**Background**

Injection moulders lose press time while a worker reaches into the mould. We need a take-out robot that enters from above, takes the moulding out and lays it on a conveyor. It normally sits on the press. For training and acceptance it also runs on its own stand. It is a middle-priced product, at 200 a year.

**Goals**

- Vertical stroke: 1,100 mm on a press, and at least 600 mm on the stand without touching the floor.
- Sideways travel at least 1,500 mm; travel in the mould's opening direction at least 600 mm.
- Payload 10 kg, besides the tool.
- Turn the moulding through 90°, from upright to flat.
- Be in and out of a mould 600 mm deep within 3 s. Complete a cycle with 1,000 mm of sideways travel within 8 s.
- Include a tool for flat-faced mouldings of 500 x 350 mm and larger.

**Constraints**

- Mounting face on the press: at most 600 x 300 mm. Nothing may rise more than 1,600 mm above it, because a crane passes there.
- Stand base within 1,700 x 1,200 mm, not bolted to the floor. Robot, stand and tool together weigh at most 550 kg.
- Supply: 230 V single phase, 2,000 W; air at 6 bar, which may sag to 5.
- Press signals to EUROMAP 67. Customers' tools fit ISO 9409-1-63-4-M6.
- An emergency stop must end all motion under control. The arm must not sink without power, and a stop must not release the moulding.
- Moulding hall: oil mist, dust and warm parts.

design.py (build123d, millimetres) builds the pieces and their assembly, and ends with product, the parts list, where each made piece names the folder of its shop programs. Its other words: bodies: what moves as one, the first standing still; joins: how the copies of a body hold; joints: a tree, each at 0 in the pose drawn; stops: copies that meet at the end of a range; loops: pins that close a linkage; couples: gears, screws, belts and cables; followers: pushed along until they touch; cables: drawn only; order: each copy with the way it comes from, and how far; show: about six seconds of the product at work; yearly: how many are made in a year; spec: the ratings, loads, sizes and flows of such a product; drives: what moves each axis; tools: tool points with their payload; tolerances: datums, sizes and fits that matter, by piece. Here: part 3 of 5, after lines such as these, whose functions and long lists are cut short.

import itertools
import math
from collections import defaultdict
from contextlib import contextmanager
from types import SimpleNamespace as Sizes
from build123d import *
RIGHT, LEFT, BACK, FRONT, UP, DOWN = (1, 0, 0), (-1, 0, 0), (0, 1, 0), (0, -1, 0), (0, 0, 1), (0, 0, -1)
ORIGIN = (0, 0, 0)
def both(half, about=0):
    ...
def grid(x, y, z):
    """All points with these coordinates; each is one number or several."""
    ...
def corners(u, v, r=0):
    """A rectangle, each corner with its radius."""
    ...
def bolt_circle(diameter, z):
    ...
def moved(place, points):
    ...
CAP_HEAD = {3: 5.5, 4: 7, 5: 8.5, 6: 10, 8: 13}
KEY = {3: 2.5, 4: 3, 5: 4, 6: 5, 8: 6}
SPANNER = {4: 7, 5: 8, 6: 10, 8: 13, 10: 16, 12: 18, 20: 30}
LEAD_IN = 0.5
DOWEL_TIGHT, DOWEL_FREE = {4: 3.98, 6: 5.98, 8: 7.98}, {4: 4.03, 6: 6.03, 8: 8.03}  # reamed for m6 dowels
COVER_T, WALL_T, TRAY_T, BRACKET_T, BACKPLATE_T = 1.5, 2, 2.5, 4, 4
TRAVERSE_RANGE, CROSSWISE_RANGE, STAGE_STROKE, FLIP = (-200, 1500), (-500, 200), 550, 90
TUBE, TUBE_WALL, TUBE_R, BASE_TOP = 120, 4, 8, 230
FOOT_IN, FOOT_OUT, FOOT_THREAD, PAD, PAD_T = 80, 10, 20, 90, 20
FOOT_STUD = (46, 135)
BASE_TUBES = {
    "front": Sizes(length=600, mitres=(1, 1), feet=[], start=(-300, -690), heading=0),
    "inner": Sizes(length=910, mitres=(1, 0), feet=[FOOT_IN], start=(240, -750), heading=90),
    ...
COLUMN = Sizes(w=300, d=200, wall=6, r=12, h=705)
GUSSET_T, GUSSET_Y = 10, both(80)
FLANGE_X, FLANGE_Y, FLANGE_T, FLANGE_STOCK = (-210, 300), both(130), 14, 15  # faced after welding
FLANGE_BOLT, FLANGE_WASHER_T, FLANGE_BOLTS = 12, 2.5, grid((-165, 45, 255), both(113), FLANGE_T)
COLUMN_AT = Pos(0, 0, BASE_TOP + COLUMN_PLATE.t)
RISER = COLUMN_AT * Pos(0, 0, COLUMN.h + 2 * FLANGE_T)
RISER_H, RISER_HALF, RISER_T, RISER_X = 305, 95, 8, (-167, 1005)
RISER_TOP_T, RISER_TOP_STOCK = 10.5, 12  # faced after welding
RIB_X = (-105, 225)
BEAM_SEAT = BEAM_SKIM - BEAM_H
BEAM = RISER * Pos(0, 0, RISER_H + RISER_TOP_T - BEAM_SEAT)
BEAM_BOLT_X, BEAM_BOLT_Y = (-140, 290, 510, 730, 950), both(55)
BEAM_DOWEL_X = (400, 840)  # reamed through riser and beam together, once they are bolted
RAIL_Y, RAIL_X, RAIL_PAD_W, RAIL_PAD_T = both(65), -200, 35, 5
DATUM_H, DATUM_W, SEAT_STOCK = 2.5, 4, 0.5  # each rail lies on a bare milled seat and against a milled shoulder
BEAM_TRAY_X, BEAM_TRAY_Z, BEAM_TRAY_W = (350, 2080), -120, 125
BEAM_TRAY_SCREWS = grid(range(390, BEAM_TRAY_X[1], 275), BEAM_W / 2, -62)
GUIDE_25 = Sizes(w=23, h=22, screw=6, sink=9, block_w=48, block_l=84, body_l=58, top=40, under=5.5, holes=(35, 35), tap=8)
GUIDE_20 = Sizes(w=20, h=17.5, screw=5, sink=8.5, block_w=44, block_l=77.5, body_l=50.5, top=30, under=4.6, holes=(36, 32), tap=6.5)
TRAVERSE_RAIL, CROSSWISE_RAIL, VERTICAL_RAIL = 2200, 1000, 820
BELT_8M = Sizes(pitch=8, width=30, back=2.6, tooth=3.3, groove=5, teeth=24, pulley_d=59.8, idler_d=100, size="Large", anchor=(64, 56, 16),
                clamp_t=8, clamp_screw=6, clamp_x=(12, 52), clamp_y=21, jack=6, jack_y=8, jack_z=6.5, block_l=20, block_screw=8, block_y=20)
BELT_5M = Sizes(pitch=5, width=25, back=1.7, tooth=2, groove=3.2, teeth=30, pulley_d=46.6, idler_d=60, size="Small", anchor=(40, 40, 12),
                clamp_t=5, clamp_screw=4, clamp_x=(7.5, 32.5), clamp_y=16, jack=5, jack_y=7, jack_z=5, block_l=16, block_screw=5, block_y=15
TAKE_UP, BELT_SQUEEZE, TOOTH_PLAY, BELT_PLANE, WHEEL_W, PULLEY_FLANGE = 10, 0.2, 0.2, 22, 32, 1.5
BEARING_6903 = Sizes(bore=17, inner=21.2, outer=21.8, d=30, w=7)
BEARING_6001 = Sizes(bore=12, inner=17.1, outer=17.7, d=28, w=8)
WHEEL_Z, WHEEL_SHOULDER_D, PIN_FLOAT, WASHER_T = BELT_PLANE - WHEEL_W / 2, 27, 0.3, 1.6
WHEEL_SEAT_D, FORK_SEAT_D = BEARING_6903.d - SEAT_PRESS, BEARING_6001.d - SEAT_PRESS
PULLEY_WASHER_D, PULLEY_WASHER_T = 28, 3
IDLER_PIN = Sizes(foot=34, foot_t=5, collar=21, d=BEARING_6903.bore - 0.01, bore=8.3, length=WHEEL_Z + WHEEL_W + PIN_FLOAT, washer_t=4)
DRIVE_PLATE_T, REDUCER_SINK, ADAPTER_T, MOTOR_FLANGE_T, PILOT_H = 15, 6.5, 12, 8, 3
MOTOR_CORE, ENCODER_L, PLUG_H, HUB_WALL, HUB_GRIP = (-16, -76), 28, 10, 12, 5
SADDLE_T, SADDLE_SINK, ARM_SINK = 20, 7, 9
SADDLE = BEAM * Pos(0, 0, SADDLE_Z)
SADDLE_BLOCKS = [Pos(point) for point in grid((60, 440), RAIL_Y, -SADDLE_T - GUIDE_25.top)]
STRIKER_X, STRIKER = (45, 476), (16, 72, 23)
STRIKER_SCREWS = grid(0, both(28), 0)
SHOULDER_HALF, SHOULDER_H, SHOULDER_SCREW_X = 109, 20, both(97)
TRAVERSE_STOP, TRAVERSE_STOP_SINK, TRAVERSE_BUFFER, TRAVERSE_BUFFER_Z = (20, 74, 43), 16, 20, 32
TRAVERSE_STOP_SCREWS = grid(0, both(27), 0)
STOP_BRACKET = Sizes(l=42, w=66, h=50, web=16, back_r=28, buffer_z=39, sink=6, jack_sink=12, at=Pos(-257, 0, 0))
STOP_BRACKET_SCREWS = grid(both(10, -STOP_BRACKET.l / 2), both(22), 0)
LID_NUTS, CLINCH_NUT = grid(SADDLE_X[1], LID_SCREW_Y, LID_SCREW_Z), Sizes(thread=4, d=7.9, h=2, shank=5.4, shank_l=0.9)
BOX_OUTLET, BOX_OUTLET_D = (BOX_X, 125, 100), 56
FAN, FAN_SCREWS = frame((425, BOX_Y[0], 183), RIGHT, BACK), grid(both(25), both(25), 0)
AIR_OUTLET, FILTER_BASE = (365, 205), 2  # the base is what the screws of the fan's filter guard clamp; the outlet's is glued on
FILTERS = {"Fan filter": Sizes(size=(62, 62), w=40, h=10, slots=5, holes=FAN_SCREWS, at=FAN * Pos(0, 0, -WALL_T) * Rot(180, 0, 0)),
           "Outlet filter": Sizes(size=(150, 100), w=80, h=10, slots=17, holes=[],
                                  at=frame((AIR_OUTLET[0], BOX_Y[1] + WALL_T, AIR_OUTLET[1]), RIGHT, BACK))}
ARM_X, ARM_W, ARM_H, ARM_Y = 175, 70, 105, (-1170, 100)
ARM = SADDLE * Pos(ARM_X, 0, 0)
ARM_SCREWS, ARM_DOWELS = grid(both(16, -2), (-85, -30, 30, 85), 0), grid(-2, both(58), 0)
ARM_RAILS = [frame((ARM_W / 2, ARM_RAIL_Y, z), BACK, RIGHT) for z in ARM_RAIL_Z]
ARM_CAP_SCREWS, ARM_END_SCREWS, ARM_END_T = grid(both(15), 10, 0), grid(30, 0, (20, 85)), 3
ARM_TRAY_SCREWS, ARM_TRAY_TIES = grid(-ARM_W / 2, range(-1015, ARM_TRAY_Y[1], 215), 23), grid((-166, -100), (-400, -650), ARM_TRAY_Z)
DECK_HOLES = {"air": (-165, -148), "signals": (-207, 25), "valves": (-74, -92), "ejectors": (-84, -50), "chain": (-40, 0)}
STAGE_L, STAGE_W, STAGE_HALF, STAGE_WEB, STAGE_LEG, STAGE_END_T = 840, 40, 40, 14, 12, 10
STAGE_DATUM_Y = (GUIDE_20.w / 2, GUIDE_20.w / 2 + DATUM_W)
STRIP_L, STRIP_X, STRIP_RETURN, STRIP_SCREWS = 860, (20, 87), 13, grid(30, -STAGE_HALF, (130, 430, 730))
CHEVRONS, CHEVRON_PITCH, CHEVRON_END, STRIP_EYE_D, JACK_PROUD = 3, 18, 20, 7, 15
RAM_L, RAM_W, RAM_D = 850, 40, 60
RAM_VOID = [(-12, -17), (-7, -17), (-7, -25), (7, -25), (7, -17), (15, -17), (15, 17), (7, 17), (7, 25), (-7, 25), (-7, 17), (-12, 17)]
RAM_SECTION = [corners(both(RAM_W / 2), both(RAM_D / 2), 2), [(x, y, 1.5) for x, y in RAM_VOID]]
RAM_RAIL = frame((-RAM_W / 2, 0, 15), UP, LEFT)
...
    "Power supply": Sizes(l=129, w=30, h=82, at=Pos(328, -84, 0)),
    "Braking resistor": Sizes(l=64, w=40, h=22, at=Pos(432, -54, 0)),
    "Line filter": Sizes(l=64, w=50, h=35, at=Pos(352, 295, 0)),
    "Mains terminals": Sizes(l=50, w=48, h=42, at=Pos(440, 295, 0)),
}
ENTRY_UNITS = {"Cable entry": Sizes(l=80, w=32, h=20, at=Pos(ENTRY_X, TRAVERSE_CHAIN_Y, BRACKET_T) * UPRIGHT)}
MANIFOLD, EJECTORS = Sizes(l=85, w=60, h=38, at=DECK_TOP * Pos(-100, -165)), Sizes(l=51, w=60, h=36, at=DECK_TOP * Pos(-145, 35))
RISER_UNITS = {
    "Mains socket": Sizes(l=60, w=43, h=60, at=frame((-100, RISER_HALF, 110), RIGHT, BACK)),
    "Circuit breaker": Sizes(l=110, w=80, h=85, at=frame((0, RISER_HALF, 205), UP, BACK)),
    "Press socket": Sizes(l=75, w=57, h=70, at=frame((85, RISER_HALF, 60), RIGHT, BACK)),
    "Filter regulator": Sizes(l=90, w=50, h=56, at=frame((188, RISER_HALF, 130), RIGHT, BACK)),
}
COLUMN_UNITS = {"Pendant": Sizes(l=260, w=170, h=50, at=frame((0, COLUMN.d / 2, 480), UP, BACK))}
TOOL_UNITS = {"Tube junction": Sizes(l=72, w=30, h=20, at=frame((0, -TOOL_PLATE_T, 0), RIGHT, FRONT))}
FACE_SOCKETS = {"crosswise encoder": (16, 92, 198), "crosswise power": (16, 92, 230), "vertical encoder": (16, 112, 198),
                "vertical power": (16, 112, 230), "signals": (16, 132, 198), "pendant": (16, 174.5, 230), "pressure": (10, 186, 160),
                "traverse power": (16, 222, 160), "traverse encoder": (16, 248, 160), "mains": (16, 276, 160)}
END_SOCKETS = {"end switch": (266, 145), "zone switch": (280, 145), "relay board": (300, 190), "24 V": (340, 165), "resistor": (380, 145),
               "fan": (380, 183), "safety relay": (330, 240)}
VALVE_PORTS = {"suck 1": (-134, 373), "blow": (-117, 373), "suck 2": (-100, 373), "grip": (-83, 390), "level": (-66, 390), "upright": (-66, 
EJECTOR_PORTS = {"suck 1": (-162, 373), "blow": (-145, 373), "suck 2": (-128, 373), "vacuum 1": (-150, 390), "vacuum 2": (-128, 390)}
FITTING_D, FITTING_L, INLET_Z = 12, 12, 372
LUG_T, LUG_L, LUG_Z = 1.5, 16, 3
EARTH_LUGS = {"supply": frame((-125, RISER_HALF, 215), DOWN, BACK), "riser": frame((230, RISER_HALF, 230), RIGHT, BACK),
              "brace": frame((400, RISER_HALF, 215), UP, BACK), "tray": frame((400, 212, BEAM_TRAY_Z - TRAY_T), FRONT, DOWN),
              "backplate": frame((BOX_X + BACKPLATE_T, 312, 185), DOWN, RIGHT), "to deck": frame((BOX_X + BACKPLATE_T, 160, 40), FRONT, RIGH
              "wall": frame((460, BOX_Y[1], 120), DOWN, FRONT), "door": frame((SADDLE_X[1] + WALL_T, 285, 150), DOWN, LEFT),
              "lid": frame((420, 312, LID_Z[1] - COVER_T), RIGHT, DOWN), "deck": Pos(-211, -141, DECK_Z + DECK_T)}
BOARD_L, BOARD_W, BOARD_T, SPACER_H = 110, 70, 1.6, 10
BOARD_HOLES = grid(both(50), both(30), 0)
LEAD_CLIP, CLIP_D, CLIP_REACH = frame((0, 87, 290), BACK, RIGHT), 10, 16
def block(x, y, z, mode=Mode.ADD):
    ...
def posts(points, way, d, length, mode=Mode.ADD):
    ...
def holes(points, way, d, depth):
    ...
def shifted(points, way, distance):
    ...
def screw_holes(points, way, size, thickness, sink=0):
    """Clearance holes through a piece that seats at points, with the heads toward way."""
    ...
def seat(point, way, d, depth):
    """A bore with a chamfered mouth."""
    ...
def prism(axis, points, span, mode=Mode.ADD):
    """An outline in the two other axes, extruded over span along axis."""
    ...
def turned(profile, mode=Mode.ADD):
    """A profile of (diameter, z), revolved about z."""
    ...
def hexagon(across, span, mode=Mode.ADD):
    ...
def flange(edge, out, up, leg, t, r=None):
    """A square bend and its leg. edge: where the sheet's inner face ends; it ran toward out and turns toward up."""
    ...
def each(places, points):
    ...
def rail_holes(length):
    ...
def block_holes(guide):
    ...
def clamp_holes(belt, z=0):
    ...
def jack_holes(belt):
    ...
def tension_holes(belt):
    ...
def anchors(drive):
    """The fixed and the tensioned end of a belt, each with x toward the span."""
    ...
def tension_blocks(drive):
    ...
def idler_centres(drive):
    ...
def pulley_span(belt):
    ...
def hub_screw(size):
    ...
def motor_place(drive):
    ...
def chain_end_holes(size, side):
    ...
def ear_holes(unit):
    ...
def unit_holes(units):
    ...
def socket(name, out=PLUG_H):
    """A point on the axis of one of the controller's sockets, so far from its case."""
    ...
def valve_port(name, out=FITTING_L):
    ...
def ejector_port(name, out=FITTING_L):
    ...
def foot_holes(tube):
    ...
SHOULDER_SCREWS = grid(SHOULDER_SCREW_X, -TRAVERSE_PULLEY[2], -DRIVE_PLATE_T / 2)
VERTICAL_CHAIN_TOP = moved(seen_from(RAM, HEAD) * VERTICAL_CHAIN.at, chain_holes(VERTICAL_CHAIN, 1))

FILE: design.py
def make_face_strip():
    t, (left, right), z = COVER_T, STRIP_X, (1, STRIP_L - 1)
    chevron = [(0, 0), (16, 22), (16, 28), (0, 9), (-16, 28), (-16, 22)]
    with BuildPart() as part:
        block((left, right - 2 * t), (-STAGE_HALF - t, -STAGE_HALF), z)
        flange(grid(right - 2 * t, -STAGE_HALF, z), RIGHT, BACK, STRIP_RETURN - t, t)
        with BuildSketch(Plane.XZ.offset(STAGE_HALF)):
            for end, inward, turn in ((0, 1, 0), (STRIP_L, -1, 180)):
                with Locations(*(((left + right) / 2, end + inward * (CHEVRON_END + n * CHEVRON_PITCH)) for n in range(CHEVRONS))):
                    Polygon(*chevron, align=None, rotation=turn)
        extrude(amount=t, mode=Mode.SUBTRACT)
        holes([((left + right) / 2, -STAGE_HALF, STRIP_L - CHEVRON_END / 2)], BACK, STRIP_EYE_D, t)
        screw_holes(STRIP_SCREWS, FRONT, 4, t)
    return part.part


def make_second_stage():
    rail_wall, wall = RAM_W / 2 + RAM_VOID[0][0], RAM_W / 2 - RAM_VOID[5][0]
    with BuildPart() as part:
        prism("z", RAM_SECTION[0], (0, RAM_L))
        block((-RAM_W / 2 - DATUM_H, -RAM_W / 2), STAGE_DATUM_Y, (0, RAM_L))
        prism("z", RAM_SECTION[1], (0, RAM_L), Mode.SUBTRACT)
        holes(moved(RAM_RAIL, rail_holes(VERTICAL_RAIL)), LEFT, GUIDE_20.screw, rail_wall)
        holes(RAM_END_SCREWS, DOWN, 6, 17)
        holes(RAM_DOWELS, DOWN, DOWEL_FREE[4], DOWEL_DEPTH)
        holes(CARRIER_SCREWS, BACK, 5, 14)
        holes(RAM_BRACKET_SCREWS, RIGHT, 5, wall)
        holes(grid(RAM_W / 2, 0, (RAM_INLET_Z, RAM_OUTLET_Z)), RIGHT, RAM_PORT_D, wall)
    return part.part


def make_chain_bracket():
    t, y, level = BRACKET_T, both(22), Pos(0, 0, -RAM_BRACKET_Z[1])
    low, _, high = (z - RAM_BRACKET_Z[1] for z in RAM_BRACKET_Z)
    near, far = RAM_W / 2 + 2 * t, VERTICAL_CHAIN_TOP[0][0] - t
    cheek_y, cheek_z = -CHAIN_SIZES["Narrow"].width / 2, (high - 90, high)
    with BuildPart() as part:
        block((near, far), y, (-t, 0))
        flange(grid(near, y, -t), LEFT, DOWN, -low - 2 * t, t)
        flange(grid(far, y, 0), RIGHT, UP, high - t, t)
        block((far + t, far + 2 * t), (cheek_y, 0), cheek_z)
        flange(grid(far + t, cheek_y, cheek_z), FRONT, LEFT, 16, t)
        screw_holes(moved(level, RAM_BRACKET_SCREWS), RIGHT, 5, t)
        screw_holes(moved(level, VERTICAL_CHAIN_TOP), RIGHT, 5, t)
    return part.part


# Wrist

def make_wrist_plate():
    with BuildPart() as part:
        prism("z", corners(both(RAM_W / 2), both(WRIST_L / 2), 2), (-WRIST_PLATE_T, 0))
        screw_holes(RAM_END_SCREWS, DOWN, 6, WRIST_PLATE_T, WRIST_SINK)
        for side in (-1, 1):
            block(both(RAM_W), (side * WRIST_W / 2, side * WRIST_L), (WRIST_EAR_T - WRIST_PLATE_T, 0), Mode.SUBTRACT)  # clears the face strip in an overrun
        screw_holes(shifted(WRIST_SCREWS, DOWN, WRIST_PLATE_T), UP, 6, WRIST_EAR_T)
        holes(RAM_DOWELS, UP, DOWEL_TIGHT[4], DOWEL_DEPTH)
        holes(WRIST_DOWELS, DOWN, DOWEL_FREE[4], WRIST_EAR_T)
    return part.part


def cylinder_seat(y, z, way):
    """The recess for the cylinder's centring boss, and the hole for its clocking pin."""
    seat((0, y, z), way, CYLINDER.boss, CYLINDER.boss_h + 0.5)
    holes([(0, y + CYLINDER.pin_y, z)], way, DOWEL_TIGHT[4], DOWEL_DEPTH)


def make_wrist_mount():
    with BuildPart() as part:
        prism("z", corners(both(WRIST_W / 2), both(WRIST_L / 2), 6), (CYLINDER_TOP, -WRIST_PLATE_T))
        for edge, heel in zip(both(WRIST_W / 2), both(CYLINDER.w / 2)):
            prism("y", [(heel, CYLINDER_TOP), (edge, CYLINDER_TOP), (edge, CYLINDER_TOP + MOUNT_CHAMFER)], both(WRIST_L / 2), Mode.SUBTRACT)
        holes(shifted(WRIST_SCREWS, DOWN, WRIST_PLATE_T), UP, 6, WRIST_PLATE_T)
        holes(WRIST_DOWELS, UP, DOWEL_TIGHT[4], DOWEL_DEPTH)
        screw_holes(grid(*CYLINDER.holes, CYLINDER_TOP), UP, 6, WRIST_PLATE_T, WRIST_SINK)
        cylinder_seat(0, CYLINDER_TOP, DOWN)
        holes(UNION_SCREWS, RIGHT, 5, 12)
    return part.part


def make_flip_cylinder():
    c, seam, rib_w = CYLINDER, 0.6, 20
    body = corners(both(c.w / 2), both(c.side / 2), 4)
    with BuildPart() as part:
        prism("z", corners(both(c.w / 2 - seam), both(c.side / 2 - seam), 4), (-c.length, 0))
        for z in ((-c.cover, 0), (c.cover + seam - c.length, -c.cover - seam), (-c.length, c.cover - c.length)):
            prism("z", body, z)  # covers and barrel
        block((c.port_x, 0), both(rib_w / 2), (-c.length, 0))  # the rib that takes the ports
        for y in SWITCH_GROOVE.y:
            block(both(SWITCH_GROOVE.depth, c.w / 2), both(SWITCH_GROOVE.w / 2, y), (-c.length, 0), Mode.SUBTRACT)  # spare
        holes(REED_SCREWS, LEFT, 3, 5.5)
        for z, way in ((0, UP), (-c.length, DOWN)):
            posts([(0, 0, z)], way, c.boss - 0.04, c.boss_h)
            holes([(0, c.pin_y, z)], way, DOWEL_FREE[4], DOWEL_DEPTH - 1)
        holes([(0, 0, -c.end_wall)], UP, c.bore, c.length - 2 * c.end_wall)
        holes([(0, 0, -c.length - c.boss_h)], DOWN, c.rod + 0.1, c.end_wall + c.boss_h)
        screw_holes(grid(*c.holes, 0), DOWN, 6, c.length)
        holes(grid(c.port_x, 0, c.ports), LEFT, c.port_d, 5)
        holes(grid(c.port_x, 0, c.ports), LEFT, 4, 8)
        for d, x, z in CYLINDER_PLUGS.values():
            holes(grid(x, -c.side / 2, z), FRONT, d, CYLINDER_PLUG_DEPTH)
    return part.part


def make_cylinder_plug(name):
    d, proud = CYLINDER_PLUGS[name][0], 1
    with BuildPart() as part:
        posts([(0, 0, proud)], DOWN, d, CYLINDER_PLUG_DEPTH)
        chamfer(part.edges().sort_by(Axis.Z)[-1], d / 20)
        hexagon(round(0.45 * d), (-1.5, proud), Mode.SUBTRACT)
    return part.part


def make_reed_switch_rail():
    """A switch at each end, and between them the block where their lead enters."""
    rail, face, middle = REED_RAIL, -CYLINDER.w / 2, -CYLINDER.length / 2
    with BuildPart() as part:
        block((face - rail.t, face), rail.y, both(rail.length / 2, middle))
        screw_holes(REED_SCREWS, LEFT, 3, rail.t)
        for z in (middle, *both((rail.length - rail.switch_l) / 2 - 2, middle)):
            prism("y", corners((face - rail.switch_t, face), both(rail.switch_l / 2, z), 1.5), rail.y)
    return part.part


def make_flip_piston():
    c, top, piston_l = CYLINDER, -61.5, 14
    with BuildPart() as part:
        posts([(0, 0, top)], DOWN, c.bore - 0.1, piston_l)
        posts([(0, 0, top)], DOWN, c.rod, c.length + c.out + top)
        holes([(0, 0, -c.length - c.out)], DOWN, 10, c.rod_tap)
    return part.part


def make_wrist_fork():
    half, shoulder_d = WRIST_W / 2, 25.5
    with BuildPart() as part:
        prism("x", FORK_OUTLINE, both(half))
        prism("y", corners(both(FORK_GAP / 2), (-FORK_TOP, FORK_ROOT), FORK_ROOT_R), both(FORK_TOP), Mode.SUBTRACT)
        cylinder_seat(ROD_Y, FORK_TOP, UP)
        seat((0, ROD_Y, FORK_TOP - CYLINDER.boss_h - 0.5), UP, GUIDE_BORE, FORK_TOP)
        holes(shifted(grid(*CYLINDER.holes, FORK_TOP), BACK, ROD_Y), UP, 6, 21)
        holes([(half, 0, 0)], RIGHT, shoulder_d, WRIST_W)
        for x, way in ((-half, LEFT), (half, RIGHT)):
            seat((x, 0, 0), way, FORK_SEAT_D, BEARING_6001.w)
        for point, way in FLIP_ENDS.values():
            holes([(-STOP_X, *point)], way, STOP_BOLT.size, STOP_BOLT.length)
            holes([(STOP_X, *point)], way, ABSORBER.d, ABSORBER.tap)
        holes([(STOP_X, FORK_WAIST, STOP_R)], BACK, ABSORBER.d + 1, FORK_WAIST + FORK_HUB - ABSORBER.tap)
    return part.part

def make_wrist_flap():
    hub_r, heel = 14, 37
    with BuildPart() as part:
        prism("x", [(FLAP_FACE, hub_r), (FLAP_FACE, FLAP_BOTTOM), (heel, FLAP_BOTTOM, 8), (heel, -13, 8), (10, hub_r, 10)], both(FLAP_W / 2))
        block(both(LINK_SLOT / 2), (FLAP_SLOT_Y, heel), (FLAP_BOTTOM, hub_r), Mode.SUBTRACT)
        holes([(FLAP_W / 2, *LEVER_PIN)], RIGHT, DOWEL_TIGHT[8], FLAP_W)
        seat((-FLAP_W / 2, 0, 0), LEFT, FLAP_BORE, FLAP_W)
        holes([(0, 0, FLAP_BOTTOM)], DOWN, 5, -FLAP_BOTTOM)
        holes(FLAP_SCREWS, FRONT, 5, 15)
        holes(FLAP_DOWELS, FRONT, DOWEL_TIGHT[4], DOWEL_DEPTH)
    return part.part


def make_clevis():
    """Its two flats let the air in the guide bore pass."""
    with BuildPart() as part:
        posts([(0, 0, -CLEVIS_NOSE)], UP, CLEVIS_D, CLEVIS_NOSE + CLEVIS_H)
        block(both(CLEVIS_W / 2), both(CLEVIS_D), both(CLEVIS_D), Mode.INTERSECT)
        block(both(LINK_SLOT / 2), both(CLEVIS_D), (-CLEVIS_NOSE, CLEVIS_SLOT_Z), Mode.SUBTRACT)
        holes([(CLEVIS_W / 2, 0, 0)], RIGHT, DOWEL_TIGHT[8], CLEVIS_W)
        holes([(0, 0, CLEVIS_H)], UP, 10, CLEVIS_H)
    return part.part


def make_wrist_link():
    with BuildPart() as part:
        with BuildSketch(Plane.YZ), Locations((0, LINK_L / 2)):
            SlotCenterToCenter(LINK_L, LINK_W, rotation=90)
        extrude(amount=LINK_T / 2, both=True)
        holes(grid(LINK_T / 2, 0, (0, LINK_L)), RIGHT, DOWEL_FREE[8], LINK_T)
    return part.part


def make_pivot_pin():
    pin = PIVOT_PIN
    end = pin.journal + pin.tail
    with BuildPart() as part:
        turned([(0, -pin.head_t), (pin.head_d, -pin.head_t), (pin.head_d, 0), (pin.d, 0), (pin.d, pin.journal - LEAD_IN),
                (pin.d - 2 * LEAD_IN, pin.journal), (pin.relief_d, pin.journal), (pin.relief_d, pin.journal + pin.relief),
                (pin.thread, pin.journal + pin.relief), (pin.thread, end - 1), (pin.thread - 2, end), (0, end)])
    return part.part


def make_tool_flange():
    """Its back meets the upright stops above the pivot, and the level stops below it."""
    half, tail, end = TOOL_FLANGE / 2, WRIST_W / 2, TOOL_FLANGE_Z + TOOL_FLANGE / 2
    side = [(tail, -end, 4), (half, end - TOOL_FLANGE, 4), (half, end, 4)]
    with BuildPart() as part:
        prism("y", side + [(-x, z, r) for x, z, r in reversed(side)], (TOOL_FACE, FLAP_FACE))
        screw_holes(FLAP_SCREWS, FRONT, 5, TOOL_FLANGE_T, FLAP_SINK)
        holes(FLAP_DOWELS, BACK, DOWEL_FREE[4], TOOL_FLANGE_T)
        seat(TOOL_AT.position, FRONT, TOOL_RECESS, TOOL_RECESS_H)
        holes(TOOL_SCREWS, FRONT, 6, TOOL_FLANGE_T)
        holes(TOOL_PIN, FRONT, DOWEL_FREE[6], TOOL_FLANGE_T)
    return part.part


def make_shock_absorber():
    """Its nose is at z = 0."""
    a = ABSORBER
    with BuildPart() as part:
        posts([ORIGIN], DOWN, a.d, a.length)
        holes([ORIGIN], UP, a.plunger + 0.05, a.guided)
        holes([(0, 0, 2 - a.guided)], UP, a.plunger + 1.05, a.stroke + 2)
        block(both(a.d), both(0.6), (-a.length, 2 - a.length), Mode.SUBTRACT)  # for a screwdriver
    return part.part


def make_absorber_plunger():
    a = ABSORBER
    with BuildPart() as part:
        turned([(0, a.stroke), (a.plunger - 2, a.stroke), (a.plunger, a.stroke - 1), (a.plunger, 2 - a.guided), (a.plunger + 1, 2 - a.guided),
                (a.plunger + 1, -a.guided), (0, -a.guided)])
    return part.part


def make_union_bracket():
    t, y, shelf_z = BRACKET_T, both(16), UNIONS[0][2]
    root = WRIST_W / 2 + 2 * t
    with BuildPart() as part:
        block((root, UNIONS[-1][0] + 13), y, (shelf_z - t, shelf_z))
        flange(grid(root, y, shelf_z), LEFT, UP, 56, t)
        screw_holes(UNION_SCREWS, RIGHT, 5, t)
        holes(UNIONS, UP, 12.5, t)
    return part.part


def make_bulkhead_union():
    with BuildPart() as part:
        hexagon(14, (0, 5))
        posts([(0, 0, 16)], DOWN, 12, 34)
        holes([(0, 0, 16)], UP, 6, 34)
    return part.part


def make_flow_control():
    with BuildPart() as part:
        turned([(0, -4.5), (CYLINDER.port_d, -4.5), (CYLINDER.port_d, 0), (14, 0), (14, 19), (4, 19), (4, 28), (7, 28), (7, 32), (0, 32)])
        posts([(0, 0, ELBOW_Z)], RIGHT, 12, ELBOW_L - 3)
        posts([(0, 0, ELBOW_Z)], RIGHT, 9, ELBOW_L)
        posts([(ELBOW_L, 0, ELBOW_Z)], LEFT, 13, 1.5)  # release collar
        hexagon(8, (19, 21.5))  # the needle's lock nut
        holes([(0, 0, -4.5)], DOWN, 3, 18)
        holes([(ELBOW_L, 0, ELBOW_Z)], RIGHT, 6, ELBOW_L + 3)
    return part.part


# Tool

def make_tool_plate():
    with BuildPart() as part:
        prism("y", corners(both(TOOL_PLATE_W / 2), both(TOOL_PLATE_H / 2), 3), (-TOOL_PLATE_T, 0))
        screw_holes(moved(TOOL_AT.inverse(), TOOL_SCREWS), FRONT, 6, TOOL_PLATE_T)
        screw_holes(each(BAR_CLAMPS, CLAMP_SCREWS), BACK, 5, TOOL_PLATE_T)
        screw_holes(SPARE_HOLES, FRONT, 6, TOOL_PLATE_T)
        holes(unit_holes(TOOL_UNITS) + TUBE_CLIPS, FRONT, 4, TOOL_PLATE_T)
        holes([ORIGIN], BACK, SPIGOT.seat, TOOL_PLATE_T)
        holes(moved(TOOL_AT.inverse(), TOOL_PIN), BACK, DOWEL_TIGHT[6], TOOL_PLATE_T)
    return part.part


def make_tool_spigot():
    s = SPIGOT
    with BuildPart() as part:
        turned([(0, -s.length), (s.d - 2 * LEAD_IN, -s.length), (s.d, LEAD_IN - s.length), (s.d, 0), (s.stub, 0), (s.stub, s.length - LEAD_IN),
                (s.stub - 2 * LEAD_IN, s.length), (0, s.length)])
    return part.part


def make_tube_clip():
    length, width, height = TUBE_CLIP
    with BuildPart() as part:
        prism("x", [(-width / 2, 0), (width / 2, 0), (width / 2, height, 4), (-width / 2, height, 4)], both(length / 2))
        holes(grid(length / 2, both(JUNCTION_BRANCH), TUBE_H), RIGHT, 6, length)
        screw_holes([ORIGIN], UP, 4, height)
    return part.part


def make_tool_bar():
    with BuildPart() as part:
        posts([(-BAR_L / 2, 0, 0)], RIGHT, BAR_D, BAR_L)
        holes([(-BAR_L / 2, 0, 0)], LEFT, BAR_D - 2 * BAR_WALL, BAR_L)
    return part.part


def pinch_holes(width):
    return grid(both(width / 4), 0, PINCH_Z)


def slit_clamp(width, z):
    block(both(width / 2), both(CLAMP_D / 2), z)
    for x, way in zip(both(width / 2), (LEFT, RIGHT)):
        seat((x, 0, 0), way, BAR_SEAT_D, width)
    block(both(width / 2), both(SLIT / 2), (0, z[1]), Mode.SUBTRACT)
    screw_holes(pinch_holes(width), FRONT, 5, CLAMP_D / 2, PINCH_SINK)
    holes(pinch_holes(width), FRONT, 5, CLAMP_D / 2)


def make_bar_clamp():
    with BuildPart() as part:
        slit_clamp(CLAMP_W, CLAMP_Z)
        holes(CLAMP_SCREWS, BACK, 5, 12)
    return part.part


def make_cup_holder():
    with BuildPart() as part:
        slit_clamp(HOLDER_W, HOLDER_Z)
        holes([(0, CLAMP_D / 2, STEM_Z)], BACK, STEM_D + 0.5, CLAMP_D)
    return part.part


def make_bar_cap():
    with BuildPart() as part:
        posts([(0, 0, 3)], DOWN, BAR_D + 6, 25)
        fillet(part.edges().sort_by(Axis.Z)[-1], 3)
        holes([ORIGIN], UP, BAR_D - 0.6, 22)
    return part.part


def make_cup_stem():
    """Along z toward the cup; drawn in one piece, with its spring at full length"""
    seat_z = -CUP_Y[0]
    with BuildPart() as part:
        turned([(6, -40), (9, -40), (9, -26), (STEM_D, -26), (STEM_D, 26), (9, 26), (9, seat_z - 8), (STEM_D, seat_z - 8), (STEM_D, seat_z),
                (8, seat_z), (8, seat_z + 8), (3, seat_z + 8), (3, -28), (6, -28)])
    return part.part


def make_suction_cup():
    neck, lip = (-y for y in CUP_Y)
    with BuildPart() as part:
        turned([(7.7, neck), (18, neck), (18, neck + 9), (34, neck + 12), (CUP_D, lip - 1), (CUP_D, lip), (CUP_D - 3, lip),
                (30, neck + 16), (4, neck + 15), (4, neck + 8), (7.7, neck + 8)])
    return part.part


# Cable chains. A link runs along x from its eye to its pins, with y toward the inside of the bend.

def chain_cheeks(size, span, pivots):
    """Both side plates, full over span. They lap at each pivot: the inner halves have the pins (True), the outer ones the eyes."""
    outside, lap_t = size.width / 2, CHAIN_SIDE / 2 - CHAIN_PLAY
    inside = outside - CHAIN_SIDE
    for side, way in ((1, UP), (-1, DOWN)):
        block(span, both(CHAIN_H / 2), (side * inside, side * outside))
        for x, pins in pivots.items():
            z = inside if pins else outside - lap_t
            block((x, sum(span) / 2), both(CHAIN_H / 2), (side * z, side * (z + lap_t)))
            posts([(x, 0, side * z)], way, CHAIN_H, lap_t)
        for x, pins in pivots.items():
            posts([(x, 0, side * (inside + pins * lap_t))], way, CHAIN_H + 4 * CHAIN_PLAY, CHAIN_SIDE - lap_t, Mode.SUBTRACT)
            if pins:
                posts([(x, 0, side * inside)], way, size.pin, CHAIN_SIDE)
            else:
                holes([(x, 0, side * outside)], way, size.pin + 2 * CHAIN_PLAY, lap_t)


def chain_link(size):
    """The outer cross bars all but meet; the inner ones leave room for the swing."""
    swing = math.radians(size.swing)
    clear = math.ceil(CHAIN_H / 2 * math.sin(swing))
    with BuildPart() as part:
        chain_cheeks(size, (clear, size.pitch - clear), {0: False, size.pitch: True})
        for y, gap in zip(both((CHAIN_H - CHAIN_BAR) / 2), (CHAIN_BAR_GAP, math.ceil(CHAIN_H * math.tan(swing / 2)))):
            block((gap / 2, size.pitch - gap / 2), both(CHAIN_BAR / 2, y), both(size.width / 2 - CHAIN_SIDE - CHAIN_PLAY))
            block((size.pitch / 2, size.pitch - gap / 2), both(CHAIN_BAR / 2, y), both(size.width / 2 - CHAIN_SIDE))
    return part.part


def chain_end(size, side):
    """The fixed (-1) or the moving (1) end, from its pivot; its comb for cable ties is left off"""
    half, tail, inside = CHAIN_H / 2, side * CHAIN_END, size.width / 2 - CHAIN_SIDE
    span, floor = (side * (half + 1), tail), (-half, CHAIN_BAR - half)
    with BuildPart() as part:
        chain_cheeks(size, span, {0: side < 0})
        block(span, floor, both(inside))
        block((0, tail), floor, both(inside - CHAIN_PLAY))
        screw_holes(chain_end_holes(size, side), BACK, 5, CHAIN_BAR)
    return part.part


def make_wide_chain_link():
    return chain_link(CHAIN_SIZES["Wide"])


def make_wide_chain_fixed_end():
    return chain_end(CHAIN_SIZES["Wide"], -1)


def make_wide_chain_moving_end():
    return chain_end(CHAIN_SIZES["Wide"], 1)


def make_fine_chain_link():
    return chain_link(CHAIN_SIZES["Fine"])


def make_fine_chain_fixed_end():
    return chain_end(CHAIN_SIZES["Fine"], -1)


def make_fine_chain_moving_end():
    return chain_end(CHAIN_SIZES["Fine"], 1)


def make_narrow_chain_link():
    return chain_link(CHAIN_SIZES["Narrow"])


def make_narrow_chain_fixed_end():
    return chain_end(CHAIN_SIZES["Narrow"], -1)


def make_narrow_chain_moving_end():
    return chain_end(CHAIN_SIZES["Narrow"], 1)


# Electric and pneumatic units

def housing(unit, height=None):
    prism("z", corners(both(unit.l / 2), both(unit.w / 2), 2), (0, height or unit.h))
    prism("z", corners(both(unit.l / 2 + EAR), both(8), 3), (0, EAR_T))
    screw_holes(ear_holes(unit), UP, 4, EAR_T)


def grooves(unit, pitch, count, width, depth):
    with Locations((0, 0, unit.h)), GridLocations(pitch, 0, count, 1):
        Box(width, unit.w, 2 * depth, mode=Mode.SUBTRACT)


def make_servo_controller():
    unit, local = CONTROLLER, CONTROLLER.at.inverse()
    with BuildPart() as part:
        housing(unit)
        with Locations((0, unit.w / 2, unit.h / 2)), GridLocations(12, 0, 15, 1):
            Box(7, 40, unit.h - 20, mode=Mode.SUBTRACT)  # heat sink
        for name, (d, _, _) in FACE_SOCKETS.items():
            posts(moved(local, [socket(name, 0)]), UP, d, PLUG_H)
        posts(moved(local, [socket(name, 0) for name in END_SOCKETS]), LEFT, 10, PLUG_H)
    return part.part


def make_safety_relay():
    unit = BOX_UNITS["Safety relay"]
    with BuildPart() as part:
        housing(unit)
        grooves(unit, unit.l, 2, 30, 20)
    return part.part


def make_mains_terminals():
    unit = SADDLE_UNITS["Mains terminals"]
    with BuildPart() as part:
        housing(unit)
        grooves(unit, unit.l / 8, 7, 0.5, 10)
    return part.part


def make_cable_entry():
    unit = ENTRY_UNITS["Cable entry"]
    with BuildPart() as part:
        housing(unit)
        block(both(ENTRY_WINDOW[0] / 2), both(ENTRY_WINDOW[1] / 2), (0, unit.h - ENTRY_SEAL_T), Mode.SUBTRACT)
        for d, y in TRAVERSE_LANES.values():
            holes([(y - TRAVERSE_CHAIN_Y, 0, unit.h)], UP, d, ENTRY_SEAL_T)
    return part.part


def make_power_supply():
    unit = SADDLE_UNITS["Power supply"]
    with BuildPart() as part:
        housing(unit)
        grooves(unit, 10, 10, 4, 1)
    return part.part


def make_circuit_breaker():
    unit = RISER_UNITS["Circuit breaker"]
    with BuildPart() as part:
        housing(unit)
        for z, way in zip(GLAND_Z, (FRONT, BACK)):
            posts([(0, 0, z)], way, 22, unit.w / 2 + 20)
        posts([(0, 0, unit.h)], UP, 48, 10)
        block(both(24), both(6), (unit.h, unit.h + 28))  # handle
        holes([(14, 6, unit.h + 19)], BACK, 8, 12)  # for a padlock
    return part.part


def make_safety_contactor_pair():
    unit = BOX_UNITS["Safety contactor pair"]
    with BuildPart() as part:
        housing(unit)
        block(both(unit.l / 2), both(0.5), (8, unit.h), Mode.SUBTRACT)
        grooves(unit, unit.l, 2, 20, 12)
    return part.part


def make_line_filter():
    with BuildPart() as part:
        housing(SADDLE_UNITS["Line filter"])
    return part.part


def make_braking_resistor():
    unit = SADDLE_UNITS["Braking resistor"]
    with BuildPart() as part:
        housing(unit)
        grooves(unit, 8, 7, 4, 3)
    return part.part


def fittings(unit, mouths, way):
    points = moved(unit.at.inverse(), mouths)
    posts(points, -Vector(way), FITTING_D, FITTING_L)
    holes(points, way, 6, 15)


def make_valve_manifold():
    unit, elbow_d, elbow_h = MANIFOLD, 18, 28
    (x, y, z), = moved(unit.at.inverse(), [(*DECK_HOLES["air"], INLET_Z)])
    with BuildPart() as part:
        housing(unit)
        grooves(unit, unit.l / 5, 4, 1.5, 20)
        fittings(unit, map(valve_port, VALVE_PORTS), BACK)
        posts([(x, y, z + 18)], RIGHT, 14, -x - unit.l / 2)
        posts([(x, y, z)], UP, elbow_d, elbow_h)
        holes([(x, y, z)], DOWN, 10, 20)
    return part.part


def make_ejector_pair():
    with BuildPart() as part:
        housing(EJECTORS)
        fittings(EJECTORS, map(ejector_port, EJECTOR_PORTS), FRONT)
    return part.part


def heavy_socket(unit):
    """A surface housing with its plug latched on, and a gland on each."""
    with BuildPart() as part:
        housing(unit)
        posts(grid(0, 0, GLAND_Z), FRONT, 22, GLAND_REACH)
    return part.part


def make_mains_socket():
    return heavy_socket(RISER_UNITS["Mains socket"])


def make_press_socket():
    return heavy_socket(RISER_UNITS["Press socket"])


def make_filter_regulator():
    unit = RISER_UNITS["Filter regulator"]
    with BuildPart() as part:
        housing(unit)
        posts([(0, 0, unit.h / 2)], BACK, 42, 105)  # bowl
        posts([(0, 0, unit.h / 2)], FRONT, 36, 65)  # knob
        posts([(0, 0, unit.h)], UP, 40, 18)  # gauge
        posts([(-34, 0, unit.h)], UP, 20, 16)  # shut-off knob
    return part.part


def make_pendant():
    unit = COLUMN_UNITS["Pendant"]
    with BuildPart() as part:
        housing(unit)
        block((-100, 55), both(58), (unit.h - 2, unit.h), Mode.SUBTRACT)  # screen
        posts([(95, 45, unit.h)], UP, 20, 12)
        posts([(95, 45, unit.h + 12)], UP, 36, 10)  # stop button
    return part.part


def make_tube_junction():
    unit = TOOL_UNITS["Tube junction"]
    with BuildPart() as part:
        housing(unit)
        posts([(0, 0, unit.h)], UP, 13, 12)
        holes(grid(unit.l / 2, both(JUNCTION_BRANCH), unit.h / 2), RIGHT, 6, unit.l)
        holes([(0, 0, unit.h + 12)], UP, 6, unit.h / 2 + 15)
        holes([(0, JUNCTION_BRANCH, unit.h / 2)], BACK, 5, 2 * JUNCTION_BRANCH)
    return part.part


def make_fan():
    side, depth = 60, 25
    with BuildPart() as part:
        prism("z", corners(both(side / 2), both(side / 2), 4), (0, depth))
        holes([ORIGIN], DOWN, side - 3, depth)
        posts([(0, 0, 2)], UP, 26, depth - 2)
        with Locations((0, 0, depth / 2)), PolarLocations(20, 7):
            Box(17.5, 1.2, 16, rotation=(40, 0, 0))  # the rotor is drawn in one with the frame
        holes(FAN_SCREWS, DOWN, 4, depth)
    return part.part


def make_filter_guard(name):
    """Frame, mat and clip-on grille are drawn in one"""
    unit = FILTERS[name]
    with BuildPart() as part:
        prism("z", corners(both(unit.size[0] / 2), both(unit.size[1] / 2), 4), (0, unit.h))
        grooves(unit, 8, unit.slots, 4, 3)
        if unit.holes:
            screw_holes(unit.holes, UP, 4, unit.h, unit.h - FILTER_BASE)
    return part.part


def make_grommet():
    d, t = BOX_OUTLET_D, BACKPLATE_T
    with BuildPart() as part:
        turned([(d - 6, -2), (d + 4, -2), (d + 4, 0), (d, 0), (d, t), (d + 4, t), (d + 4, t + 2), (d - 6, t + 2)])
    return part.part


def make_earth_lug():
    with BuildPart() as part:
        posts([ORIGIN], UP, 9, LUG_T)
        block((0, LUG_L), both(2), (0, LUG_T))
        posts([(LUG_L, 0, LUG_Z)], LEFT, 5, LUG_L / 2)
        screw_holes([ORIGIN], UP, 4, LUG_T)
    return part.part


def make_lead_clip():
    t, width = 1, 12
    centre = (CLIP_REACH, -width / 2, CLIP_D / 2 + t)
    with BuildPart() as part:
        block((-6, CLIP_REACH), both(width / 2), (0, t))
        posts([centre], BACK, CLIP_D + 2 * t, width)
        holes([centre], FRONT, CLIP_D, width)
        screw_holes([ORIGIN], UP, 4, t)
    return part.part


def circuit_board():
    with BuildPart() as part:
        block(both(BOARD_L / 2), both(BOARD_W / 2), (0, BOARD_T))
        screw_holes(BOARD_HOLES, UP, 3, BOARD_T)
    return part.part


def make_relay_board():
    return circuit_board()


def make_io_board():
    return circuit_board()


# Standard parts

def ring(bore, d, width):
    with BuildPart() as part:
        turned([(bore, 0), (d, 0), (d, width), (bore, width)])
    return part.part


def shank(size, length):
    tip = min(0.12 * size, 0.6)
    turned([(0, 0), (size, 0), (size, tip - length), (size - 2 * tip, -length), (0, -length)])


def make_cap_screw(size, length):
    with BuildPart() as part:
        posts([ORIGIN], UP, CAP_HEAD[size], size)
        chamfer(part.edges().sort_by(Axis.Z)[-1], size / 10)
        shank(size, length)
        hexagon(KEY[size], (0.45 * size, size), Mode.SUBTRACT)
    return part.part


def make_button_screw(size, length):
    r, height = 0.95 * size, 0.55 * size
    with BuildPart() as part:
        with BuildSketch(Plane.XZ):
            with BuildLine():
                rim = Polyline((0.4 * r, height), (0, height), (0, 0), (r, 0), (r, 0.15 * height))
                RadiusArc(rim @ 0, rim @ 1, r)
            make_face()
        revolve(axis=Axis.Z)
        shank(size, length)
        hexagon(KEY[size - 1], (0.4 * height, height), Mode.SUBTRACT)
    return part.part


def make_hex_bolt(size, length, head):
    with BuildPart() as part:
        hexagon(SPANNER[size], (0, head))
        shank(size, length)
    return part.part


def make_set_screw(size, length):
    with BuildPart() as part:
        shank(size, length)
        hexagon(size / 2, (-0.39 * length, 0), Mode.SUBTRACT)
    return part.part


def make_nut(size, height, collar=0):
    with BuildPart() as part:
        hexagon(SPANNER[size], (0, height))
        if collar:
            posts([(0, 0, height)], UP, 1.45 * size, collar)
        holes([ORIGIN], DOWN, size, height + collar)
    return part.part


def make_clinch_nut():
    nut = CLINCH_NUT
    with BuildPart() as part:
        turned([(nut.thread, -nut.shank_l), (nut.shank, -nut.shank_l), (nut.shank, 0), (nut.d, 0), (nut.d, nut.h), (nut.thread, nut.h)])
    return part.part


def make_weld_stud(size, length):
    with BuildPart() as part:
        turned([(0, 0), (size, 0), (size, length - LEAD_IN), (size - 2 * LEAD_IN, length), (0, length)])
    return part.part


def make_washer(bore, d, t):
    return ring(bore, d, t)


def make_inner_ring(bearing):
    return ring(bearing.bore, bearing.inner, bearing.w)


def make_outer_ring(bearing):
    return ring(bearing.outer, bearing.d, bearing.w)


def make_buffer(size, stud):
    with BuildPart() as part:
        posts([ORIGIN], UP, size, size)
        fillet(part.edges().sort_by(Axis.Z)[-1], size / 6)
        shank(stud, BUFFER_STUD_L)
    return part.part


def make_stop_bolt():
    return make_hex_bolt(STOP_BOLT.size, STOP_BOLT.length, STOP_BOLT.head)


def make_board_spacer():
    with BuildPart() as part:
        hexagon(5.5, (0, SPACER_H))
        shank(3, 6)
        holes([(0, 0, SPACER_H)], UP, 3, 7)
    return part.part


def make_levelling_foot():
    with BuildPart() as part:
        turned([(0, 0), (100, 0), (100, 8), (90, 14), (36, 32), (FOOT_THREAD, 32), (FOOT_THREAD, FOOT_STUD[1]), (0, FOOT_STUD[1])])
        hexagon(SPANNER[FOOT_THREAD], (32, FOOT_STUD[0]))
    return part.part


def make_dowel(d, length):
    with BuildPart() as part:
        posts([ORIGIN], UP, d, length)
        chamfer(part.edges().filter_by(GeomType.CIRCLE), d / 10)
    return part.part


def make_proximity_switch(length):
    with BuildPart() as part:
        posts([ORIGIN], UP, SWITCH_D, length)
    return part.part


# Fitting. Each call places copies on a body and adds a step to the order of assembly; way is where they come from.

PLACES, BODIES, JOINS, JOINTS, COUPLES, FOLLOWERS, LOOPS, BENCHES = defaultdict(list), defaultdict(list), [], [], [], [], [], [[]]


def direction(place, way):
    return [round(v, 6) for v in (place * Pos(Vector(way))).position - place.position]


def mount(piece, body, *places):
    names = [f"{piece}-{len(PLACES[piece]) + n}" for n in range(1, len(places) + 1)]
    PLACES[piece] += places
    BODIES[body] += names
    return names


def put(names, way, travel=60):
    BENCHES[-1].append({"put": names, "from": list(way), "travel": travel} if BENCHES[-1] else {"put": names})
    return names


def fit(piece, body, places, way=UP, travel=60):
    return put(mount(piece, body, *(places if isinstance(places, list) else [places])), way, travel)


def lay(piece, body, place, how="wound"):
    """Belts and chains. A belt is slipped slack over its wheels, and "wound" stands for that"""
    names = mount(piece, body, place)
    BENCHES[-1].append({"put": names, "in_place": how})
    return names[0]


def screw(piece, body, place, points, way=UP, grip=0, travel=None, side=None):
    """Screws, nuts, washers or pins that bear grip away from points; side: they are first brought in across from there."""
    seats = [place * Plane(point, z_dir=way).location for point in shifted(points, way, grip)]
    travel = travel or int(piece.rpartition("x")[2]) + 12
    names = fit(piece, body, seats, direction(place, way), travel)
    if side:
        BENCHES[-1][-1] = {"put": names, "path": [direction(place, Vector(way) * travel), direction(place, side)]}
    return names


def join(kind, names, others):
    JOINS.extend([a, b, kind] for a, b in zip(names, itertools.cycle(others)))


def joint(name, kind, on, place, way, **more):
    JOINTS.append({"name": name, "type": kind, "on": on, "moves": name, "at": list(place.position), "axis": direction(place, way), **more})


@contextmanager
def bench(name, way, travel):
    """What is fitted in here is built aside, and then put in as one."""
    BENCHES.append([])
    yield
    steps = BENCHES.pop()
    BENCHES[-1].append({"group": name, "steps": steps})
    put(["@" + name], way, travel)


def fit_units(units, body, link, fastener="Button screw M4x8"):
    for name, unit in units.items():
        fit(name, body, link * unit.at, direction(link * unit.at, UP))
        screw(fastener, body, link * unit.at, ear_holes(unit), UP, EAR_T)


def fit_earth(name, body, link, fastener="Button screw M4x8", stud_on=None):
    """Under a screw; on thin sheet, under the nut of a weld stud."""
    place = link * EARTH_LUGS[name]
    if stud_on:
        join("weld", screw("Weld stud M4x10", body, place, [ORIGIN]), stud_on)
    fit("Earth lug", body, place, direction(place, UP), 20)
    screw("Nut M4" if stud_on else fastener, body, place, [ORIGIN], UP, LUG_T, 20)


def fit_board(name, body, place):
    screw("Board spacer", body, place, BOARD_HOLES, travel=20)
    fit(name, body, place * Pos(0, 0, SPACER_H), direction(place, UP))
    screw("Cap screw M3x6", body, place, BOARD_HOLES, UP, SPACER_H + BOARD_T)


def fit_rail(piece, guide, length, body, place, screw_l=20):
    fit(piece, body, place, direction(place, UP))
    screw(f"Cap screw M{guide.screw}x{screw_l}", body, place, rail_holes(length), UP, guide.h - guide.sink)


def fit_dogs(piece, body, link, places):
    way = direction(places[0], UP)
    fit(piece, body, [link * place for place in places], way)
    screw("Cap screw M4x20", body, link, each(places, DOGS[piece].screws), way, DOG_H - DOG_SINK)


def fit_stops(body, link, places):
    way = direction(places[0], UP)
    fit("Stop block", body, [link * place for place in places], way)
    screw("Cap screw M5x25", body, link, each(places, STOP_SCREWS), way, STOP[2] - STOP_SINK)


def fit_switches(body, link, places, face):
    """face: from the switch's tip to the face that its lock nut bears on."""
    way = direction(places[0], UP)
    fit("Proximity switch", body, [link * place for place in places], way)
    screw("Thin nut M12x1", body, link, each(places, [ORIGIN]), way, face, 35)


def fit_bearing(number, place, way, inner_body, outer_body, housed_in, travel=60):
    rings = mount(f"Bearing {number} inner ring", inner_body, place) + mount(f"Bearing {number} outer ring", outer_body, place)
    join("press", put(rings, way, travel)[1:], housed_in)
    return rings[0]


def fit_wheel(name, piece, body, place, throw=0):
    """The outer rings turn and are pressed in; the inner rings slide onto the pin, between its collar and a washer."""
    out, back, bolt = direction(place, UP), direction(place, DOWN), [(0, throw, IDLER_PIN.length)]
    with bench(name, out, 60):
        wheel = fit(piece, name, place * Pos(0, 0, WHEEL_Z))
        for z, way in ((0, back), (WHEEL_W - BEARING_6903.w, out)):
            fit_bearing(6903, place * Pos(0, 0, WHEEL_Z + z), way, body, name, wheel)
        fit("Eccentric pin" if throw else "Idler pin", body, place, back)
    screw("Idler washer", body, place, bolt, travel=20)
    screw("Hex bolt M8x55", body, place, bolt, UP, IDLER_PIN.washer_t)
    joint(name, "hinge", body, place * Pos(0, 0, BELT_PLANE), UP)
    return wheel[0]


def fit_tension_blocks(drive, body, link, places):
    belt, way = drive.belt, direction(link * drive.run, UP)
    fit(f"{belt.size} tension block", body, [link * place for place in places], way)
    screw("Cap screw M8x25" if belt is BELT_8M else "Cap screw M5x20", body, link, each(places, tension_holes(belt)), way, belt.anchor[2])


def fit_anchor(drive, end, body, link, jack, grip, proud=0, way=None):
    """The fixed (0) or the tensioned (1) one, with its jack screws; those that stand proud are drawn up by nuts."""
    belt, abutment = drive.belt, link * tension_blocks(drive)[end]
    fit(f"{belt.size} anchor", body, link * anchors(drive)[end], way or direction(abutment, UP))
    if proud:
        screw(f"Nut M{belt.jack}", body, abutment, jack_holes(belt), LEFT, grip, 20)
    screw(jack, body, abutment, jack_holes(belt), LEFT, grip + proud)


def thread_belt(axis, drive, body, link, carriage, carriage_link, plates_from=None):
    """With the drive in place the belt is drawn through it, and then clamped at both ends and tensioned."""
    belt, way, name = drive.belt, direction(link * drive.run, UP), axis.lower()
    size, clamp_screw = belt.size, "Cap screw M6x25" if belt is BELT_8M else "Button screw M4x16"
    run = lay(f"{axis} belt", body, link * drive.run, "threaded")
    loop = lay(f"{axis} belt loop", carriage, carriage_link * drive.at, "threaded")
    seats = [link * anchor * Pos(0, 0, belt_back(belt) - BELT_SQUEEZE) for anchor in anchors(drive)]
    plates = fit(f"{size} clamp plate", body, seats, plates_from or way)
    join("clamp", plates, [run])  # the plate keeps the belt's teeth in the anchor's grooves, and these carry the pull
    screw(clamp_screw, body, link, each(anchors(drive), clamp_holes(belt)), way, belt_back(belt) - BELT_SQUEEZE + belt.clamp_t)
    # The pulley's teeth climb along the anchored belt, as a pinion along its rack; the idlers run free
    COUPLES.append({"follows": f"{name} pulley", "drive": name, "ratio": 360 / (belt.teeth * belt.pitch), "between": [f"{axis} pulley-1", run],
                    "belt": loop})


def fit_drive(axis, drive, body, link):
    size, place, name = drive.size, link * drive.at * drive.turn, axis.lower()
    out, back, pulley, rotor = direction(place, UP), direction(place, DOWN), f"{name} pulley", f"{name} rotor"
    gear_at = place * Pos(0, 0, -DRIVE_PLATE_T)
    motor_at, pulley_end = link * motor_place(drive), pulley_span(drive.belt)[1]
    gear = mount(f"{axis} reducer", body, gear_at) + mount(f"{axis} reducer output", pulley, gear_at) + mount(f"{axis} reducer sun", rotor, gear_at)
    _, output, sun = put(gear, back, 70)
    screw(f"Cap screw M{size.screw}x20", body, place, bolt_circle(size.circle, -REDUCER_SINK))
    _, shaft = put(mount(f"{axis} motor", body, motor_at) + mount(f"{axis} rotor", rotor, motor_at), back)
    join("clamp", [sun], [shaft])
    screw("Cap screw M4x16", rotor, gear_at, [hub_screw(size)], BACK, HUB_GRIP, 55)
    screw(f"Cap screw M{size.screw}x20", body, motor_at, bolt_circle(size.motor_circle, 0), DOWN, MOTOR_FLANGE_T)
    fit(f"{axis} pulley", pulley, place, out)
    fit("Pulley retainer", pulley, place * Pos(0, 0, pulley_end), out)
    screw("Cap screw M5x14", pulley, place, [ORIGIN], UP, pulley_end + PULLEY_WASHER_T)
    for n, centre in enumerate(idler_centres(drive), 1):
        fit_wheel(f"{name} idler {n}", "Large idler" if drive.belt is BELT_8M else "Small idler", body, link * drive.at * Pos(centre))
    joint(pulley, "hinge", body, place * Pos(0, 0, BELT_PLANE), UP)
    joint(rotor, "hinge", body, motor_at, UP)
    COUPLES.append({"follows": rotor, "drive": pulley, "ratio": drive.ratio, "between": [sun, output], "unit": True})


def fit_stand():
    tubes, feet = {}, []
    for name, tube in BASE_TUBES.items():
        place = Pos(*tube.start, BASE_TOP - TUBE / 2) * Rot(0, 0, tube.heading)
        tubes[name] = fit(f"Base {name} tube", "frame", place, UP, 150)
        feet += [(name, point) for point in moved(place, foot_holes(tube))]
    for a, b in [*itertools.pairwise(tubes), ("side", "front"), ("inner", "rear")]:
        join("weld", tubes[a], tubes[b])  # all welds are MAG fillets and butts
    for name, point in feet:
        join("weld", fit("Foot pad", "frame", Pos(point), DOWN), tubes[name])
    plate = fit("Column plate", "frame", Pos(0, 0, BASE_TOP))
    column = fit("Column", "frame", COLUMN_AT)
    join("weld", tubes["side"] + tubes["inner"] + column, plate)
    sides = [COLUMN_AT * Rot(0, 0, turn) * Pos(COLUMN.w / 2, y, 0) for turn in (0, 180) for y in GUSSET_Y]
    low = fit("Foot gusset", "frame", sides)
    high = fit("Head gusset", "frame", [side * Pos(0, 0, COLUMN.h) for side in sides])
    join("weld", low + high, column)
    join("weld", low, plate)
    join("weld", high + column, fit("Column flange", "frame", COLUMN_AT * Pos(0, 0, COLUMN.h)))
    for n, (_, (x, y, z)) in enumerate(feet, 1):
        with bench(f"foot {n}", DOWN, 60):
            fit("Levelling foot", "frame", Pos(x, y, 0))
            fit("Nut M20", "frame", Pos(x, y, z - PAD_T) * Rot(180, 0, 0), UP, 80)


def fit_riser():
    with bench("riser", UP, 100):
        foot = fit("Riser foot", "frame", RISER * Pos(0, 0, -FLANGE_T))
        ribs = fit("Riser rib", "frame", [RISER * Pos(x, 0, 0) for x in RIB_X])
        front, rear = fit("Riser front", "frame", RISER, FRONT), fit("Riser rear", "frame", RISER, BACK)
        top = fit("Riser top", "frame", RISER * Pos(0, 0, RISER_H))
        for names, other in ((ribs + front + rear, foot), (ribs + front + rear, top), (ribs, front), (ribs, rear)):
            join("weld", names, other)
    screw("Washer M12", "frame", RISER, FLANGE_BOLTS, UP, -FLANGE_T, 20)
    screw("Hex bolt M12x30", "frame", RISER, FLANGE_BOLTS, UP, FLANGE_WASHER_T - FLANGE_T)
    fit_units(RISER_UNITS, "frame", RISER)
    for name in ("supply", "riser", "brace"):
        fit_earth(name, "frame", RISER)
    fit_units(COLUMN_UNITS, "frame", COLUMN_AT)

def fit_beam():
    with bench("beam", UP, 100):
        beam = fit("Traverse beam", "frame", BEAM)
        join("weld", fit("Rail pad", "frame", [BEAM * Pos(RAIL_X, y, 0) for y in RAIL_Y]), beam)  # stitch welds
    for places, side in ((BEAM_BOLT_X[:1], (-100, 0, 0)), (BEAM_BOLT_X[1:], None)):
        screw("Cap screw M8x20", "frame", BEAM, grid(places, BEAM_BOLT_Y, BEAM_SEAT), DOWN, RISER_TOP_T, side=side)
    join("press", screw("Dowel 8x20", "frame", BEAM, grid(BEAM_DOWEL_X, 0, BEAM_SEAT), DOWN, RISER_TOP_T - 20), ["Riser top-1"])
    for y in RAIL_Y:
        fit_rail("Traverse rail", GUIDE_25, TRAVERSE_RAIL, "frame", BEAM * Pos(RAIL_X, y, RAIL_PAD_T), 25)
    for pair in (SADDLE_BLOCKS[2:], SADDLE_BLOCKS[:2]):
        fit("Guide block 25", "traverse", [SADDLE * place for place in pair], LEFT, 720)
    fit("Stop bracket", "frame", BEAM * STOP_BRACKET.at)
    screw("Cap screw M8x20", "frame", BEAM * STOP_BRACKET.at, STOP_BRACKET_SCREWS, UP, BELT_8M.anchor[2] - STOP_BRACKET.sink)
    fit_tension_blocks(TRAVERSE, "frame", BEAM, tension_blocks(TRAVERSE)[1:])
    for end, grip in enumerate((STOP_BRACKET.l - STOP_BRACKET.jack_sink, BELT_8M.block_l)):
        fit_anchor(TRAVERSE, end, "frame", BEAM, "Cap screw M6x45", grip)
    fit("Traverse stop", "frame", BEAM * BEAM_STOP)
    screw("Cap screw M8x35", "frame", BEAM * BEAM_STOP, TRAVERSE_STOP_SCREWS, UP, TRAVERSE_STOP[2] - TRAVERSE_STOP_SINK)
    screw("Large buffer", "frame", BEAM * BEAM_STOP, [(TRAVERSE_STOP[0] / 2, 0, TRAVERSE_BUFFER_Z)], RIGHT, travel=20)
    fit_dogs("Switch dog", "frame", BEAM, BEAM_DOGS)
    fit("Beam tray", "frame", BEAM * Pos(BEAM_TRAY_X[0], 0, 0), BACK)
    screw("Button screw M5x10", "frame", BEAM, BEAM_TRAY_SCREWS, BACK, TRAY_T)
    fit_earth("tray", "frame", BEAM, "Button screw M4x6")
    fit_chain_end("traverse", -1, TRAY_T)
    joint("traverse", "slide", "frame", SADDLE * Pos(ARM_X, 0, 0), RIGHT, range=TRAVERSE_RANGE)


def fit_traverse_carriage():
    body = "traverse"
    with bench("carriage with arm", UP, 120):
        plate = fit("Traverse carriage", body, SADDLE)
        join("press", screw("Dowel 8x20", body, ARM, ARM_DOWELS, UP, -12), plate)
        fit("Crosswise arm", body, ARM)
        screw("Cap screw M8x25", body, ARM, ARM_SCREWS, DOWN, SADDLE_T - ARM_SINK)
        strikers = [SADDLE * Pos(x, 0, -SADDLE_T) for x in STRIKER_X]
        for piece, place in zip(("Long striker", "Striker"), strikers):
            fit(piece, body, place, DOWN)
        screw("Cap screw M6x25", body, Pos(), each(strikers, STRIKER_SCREWS), UP, SADDLE_T - SADDLE_SINK)
    screw("Cap screw M6x20", body, SADDLE, each(SADDLE_BLOCKS, block_holes(GUIDE_25)), UP, SADDLE_T - SADDLE_SINK)
    with bench("chain plate", UP, 60):
        fit("Chain plate", body, SADDLE * CHAIN_PLATE)
        fit_chain_end("traverse", 1, BRACKET_T)
    screw("Button screw M5x12", body, SADDLE, CHAIN_PLATE_SCREWS, UP, BRACKET_T)
    with bench("traverse drive", UP, 120):
        fit("Traverse drive plate", body, SADDLE * TRAVERSE.at)
        fit_drive("Traverse", TRAVERSE, body, SADDLE)
    screw("Cap screw M8x35", body, SADDLE * TRAVERSE.at, SHOULDER_SCREWS, BACK, SHOULDER_H)
    thread_belt("Traverse", TRAVERSE, "frame", BEAM, body, SADDLE)
    screw("Large buffer", "frame", BEAM * STOP_BRACKET.at, [(0, 0, STOP_BRACKET.buffer_z)], RIGHT, travel=20)
    fit("Belt guard", body, SADDLE, UP, 140)
    screw("Button screw M4x8", body, SADDLE * TRAVERSE.at, GUARD_SCREWS, BACK, COVER_T)
    fit_switches(body, SADDLE, SADDLE_SWITCHES, -SADDLE_SWITCHES[0].position.Z)
    fit_units(SADDLE_UNITS, body, SADDLE)
    fit_units(ENTRY_UNITS, body, SADDLE, "Button screw M4x6")
    for place in ARM_RAILS:
        fit_rail("Crosswise rail", GUIDE_20, CROSSWISE_RAIL, body, ARM * place)
    fit_tension_blocks(CROSSWISE, body, ARM, tension_blocks(CROSSWISE))
    for end, jack in enumerate(("Cap screw M5x25", "Cap screw M5x35")):
        fit_anchor(CROSSWISE, end, body, ARM, jack, BELT_5M.block_l)
    fit_stops(body, ARM, ARM_STOPS)
    for place in ARM_STOPS:
        screw("Small buffer", body, ARM * place, [(0, 0, BUFFER_Z)], RIGHT, travel=20)
    fit_dogs("Zone dog", body, ARM, ARM_DOGS)
    fit("Arm tray", body, ARM, LEFT)
    screw("Button screw M5x10", body, ARM, ARM_TRAY_SCREWS, LEFT, TRAY_T)
    fit_chain_end("crosswise", -1, TRAY_T)
    fit("Arm end plate", body, ARM * Pos(0, ARM_Y[1], 0), BACK)
    screw("Button screw M4x10", body, ARM * Pos(0, ARM_Y[1], 0), ARM_END_SCREWS, BACK, ARM_END_T)
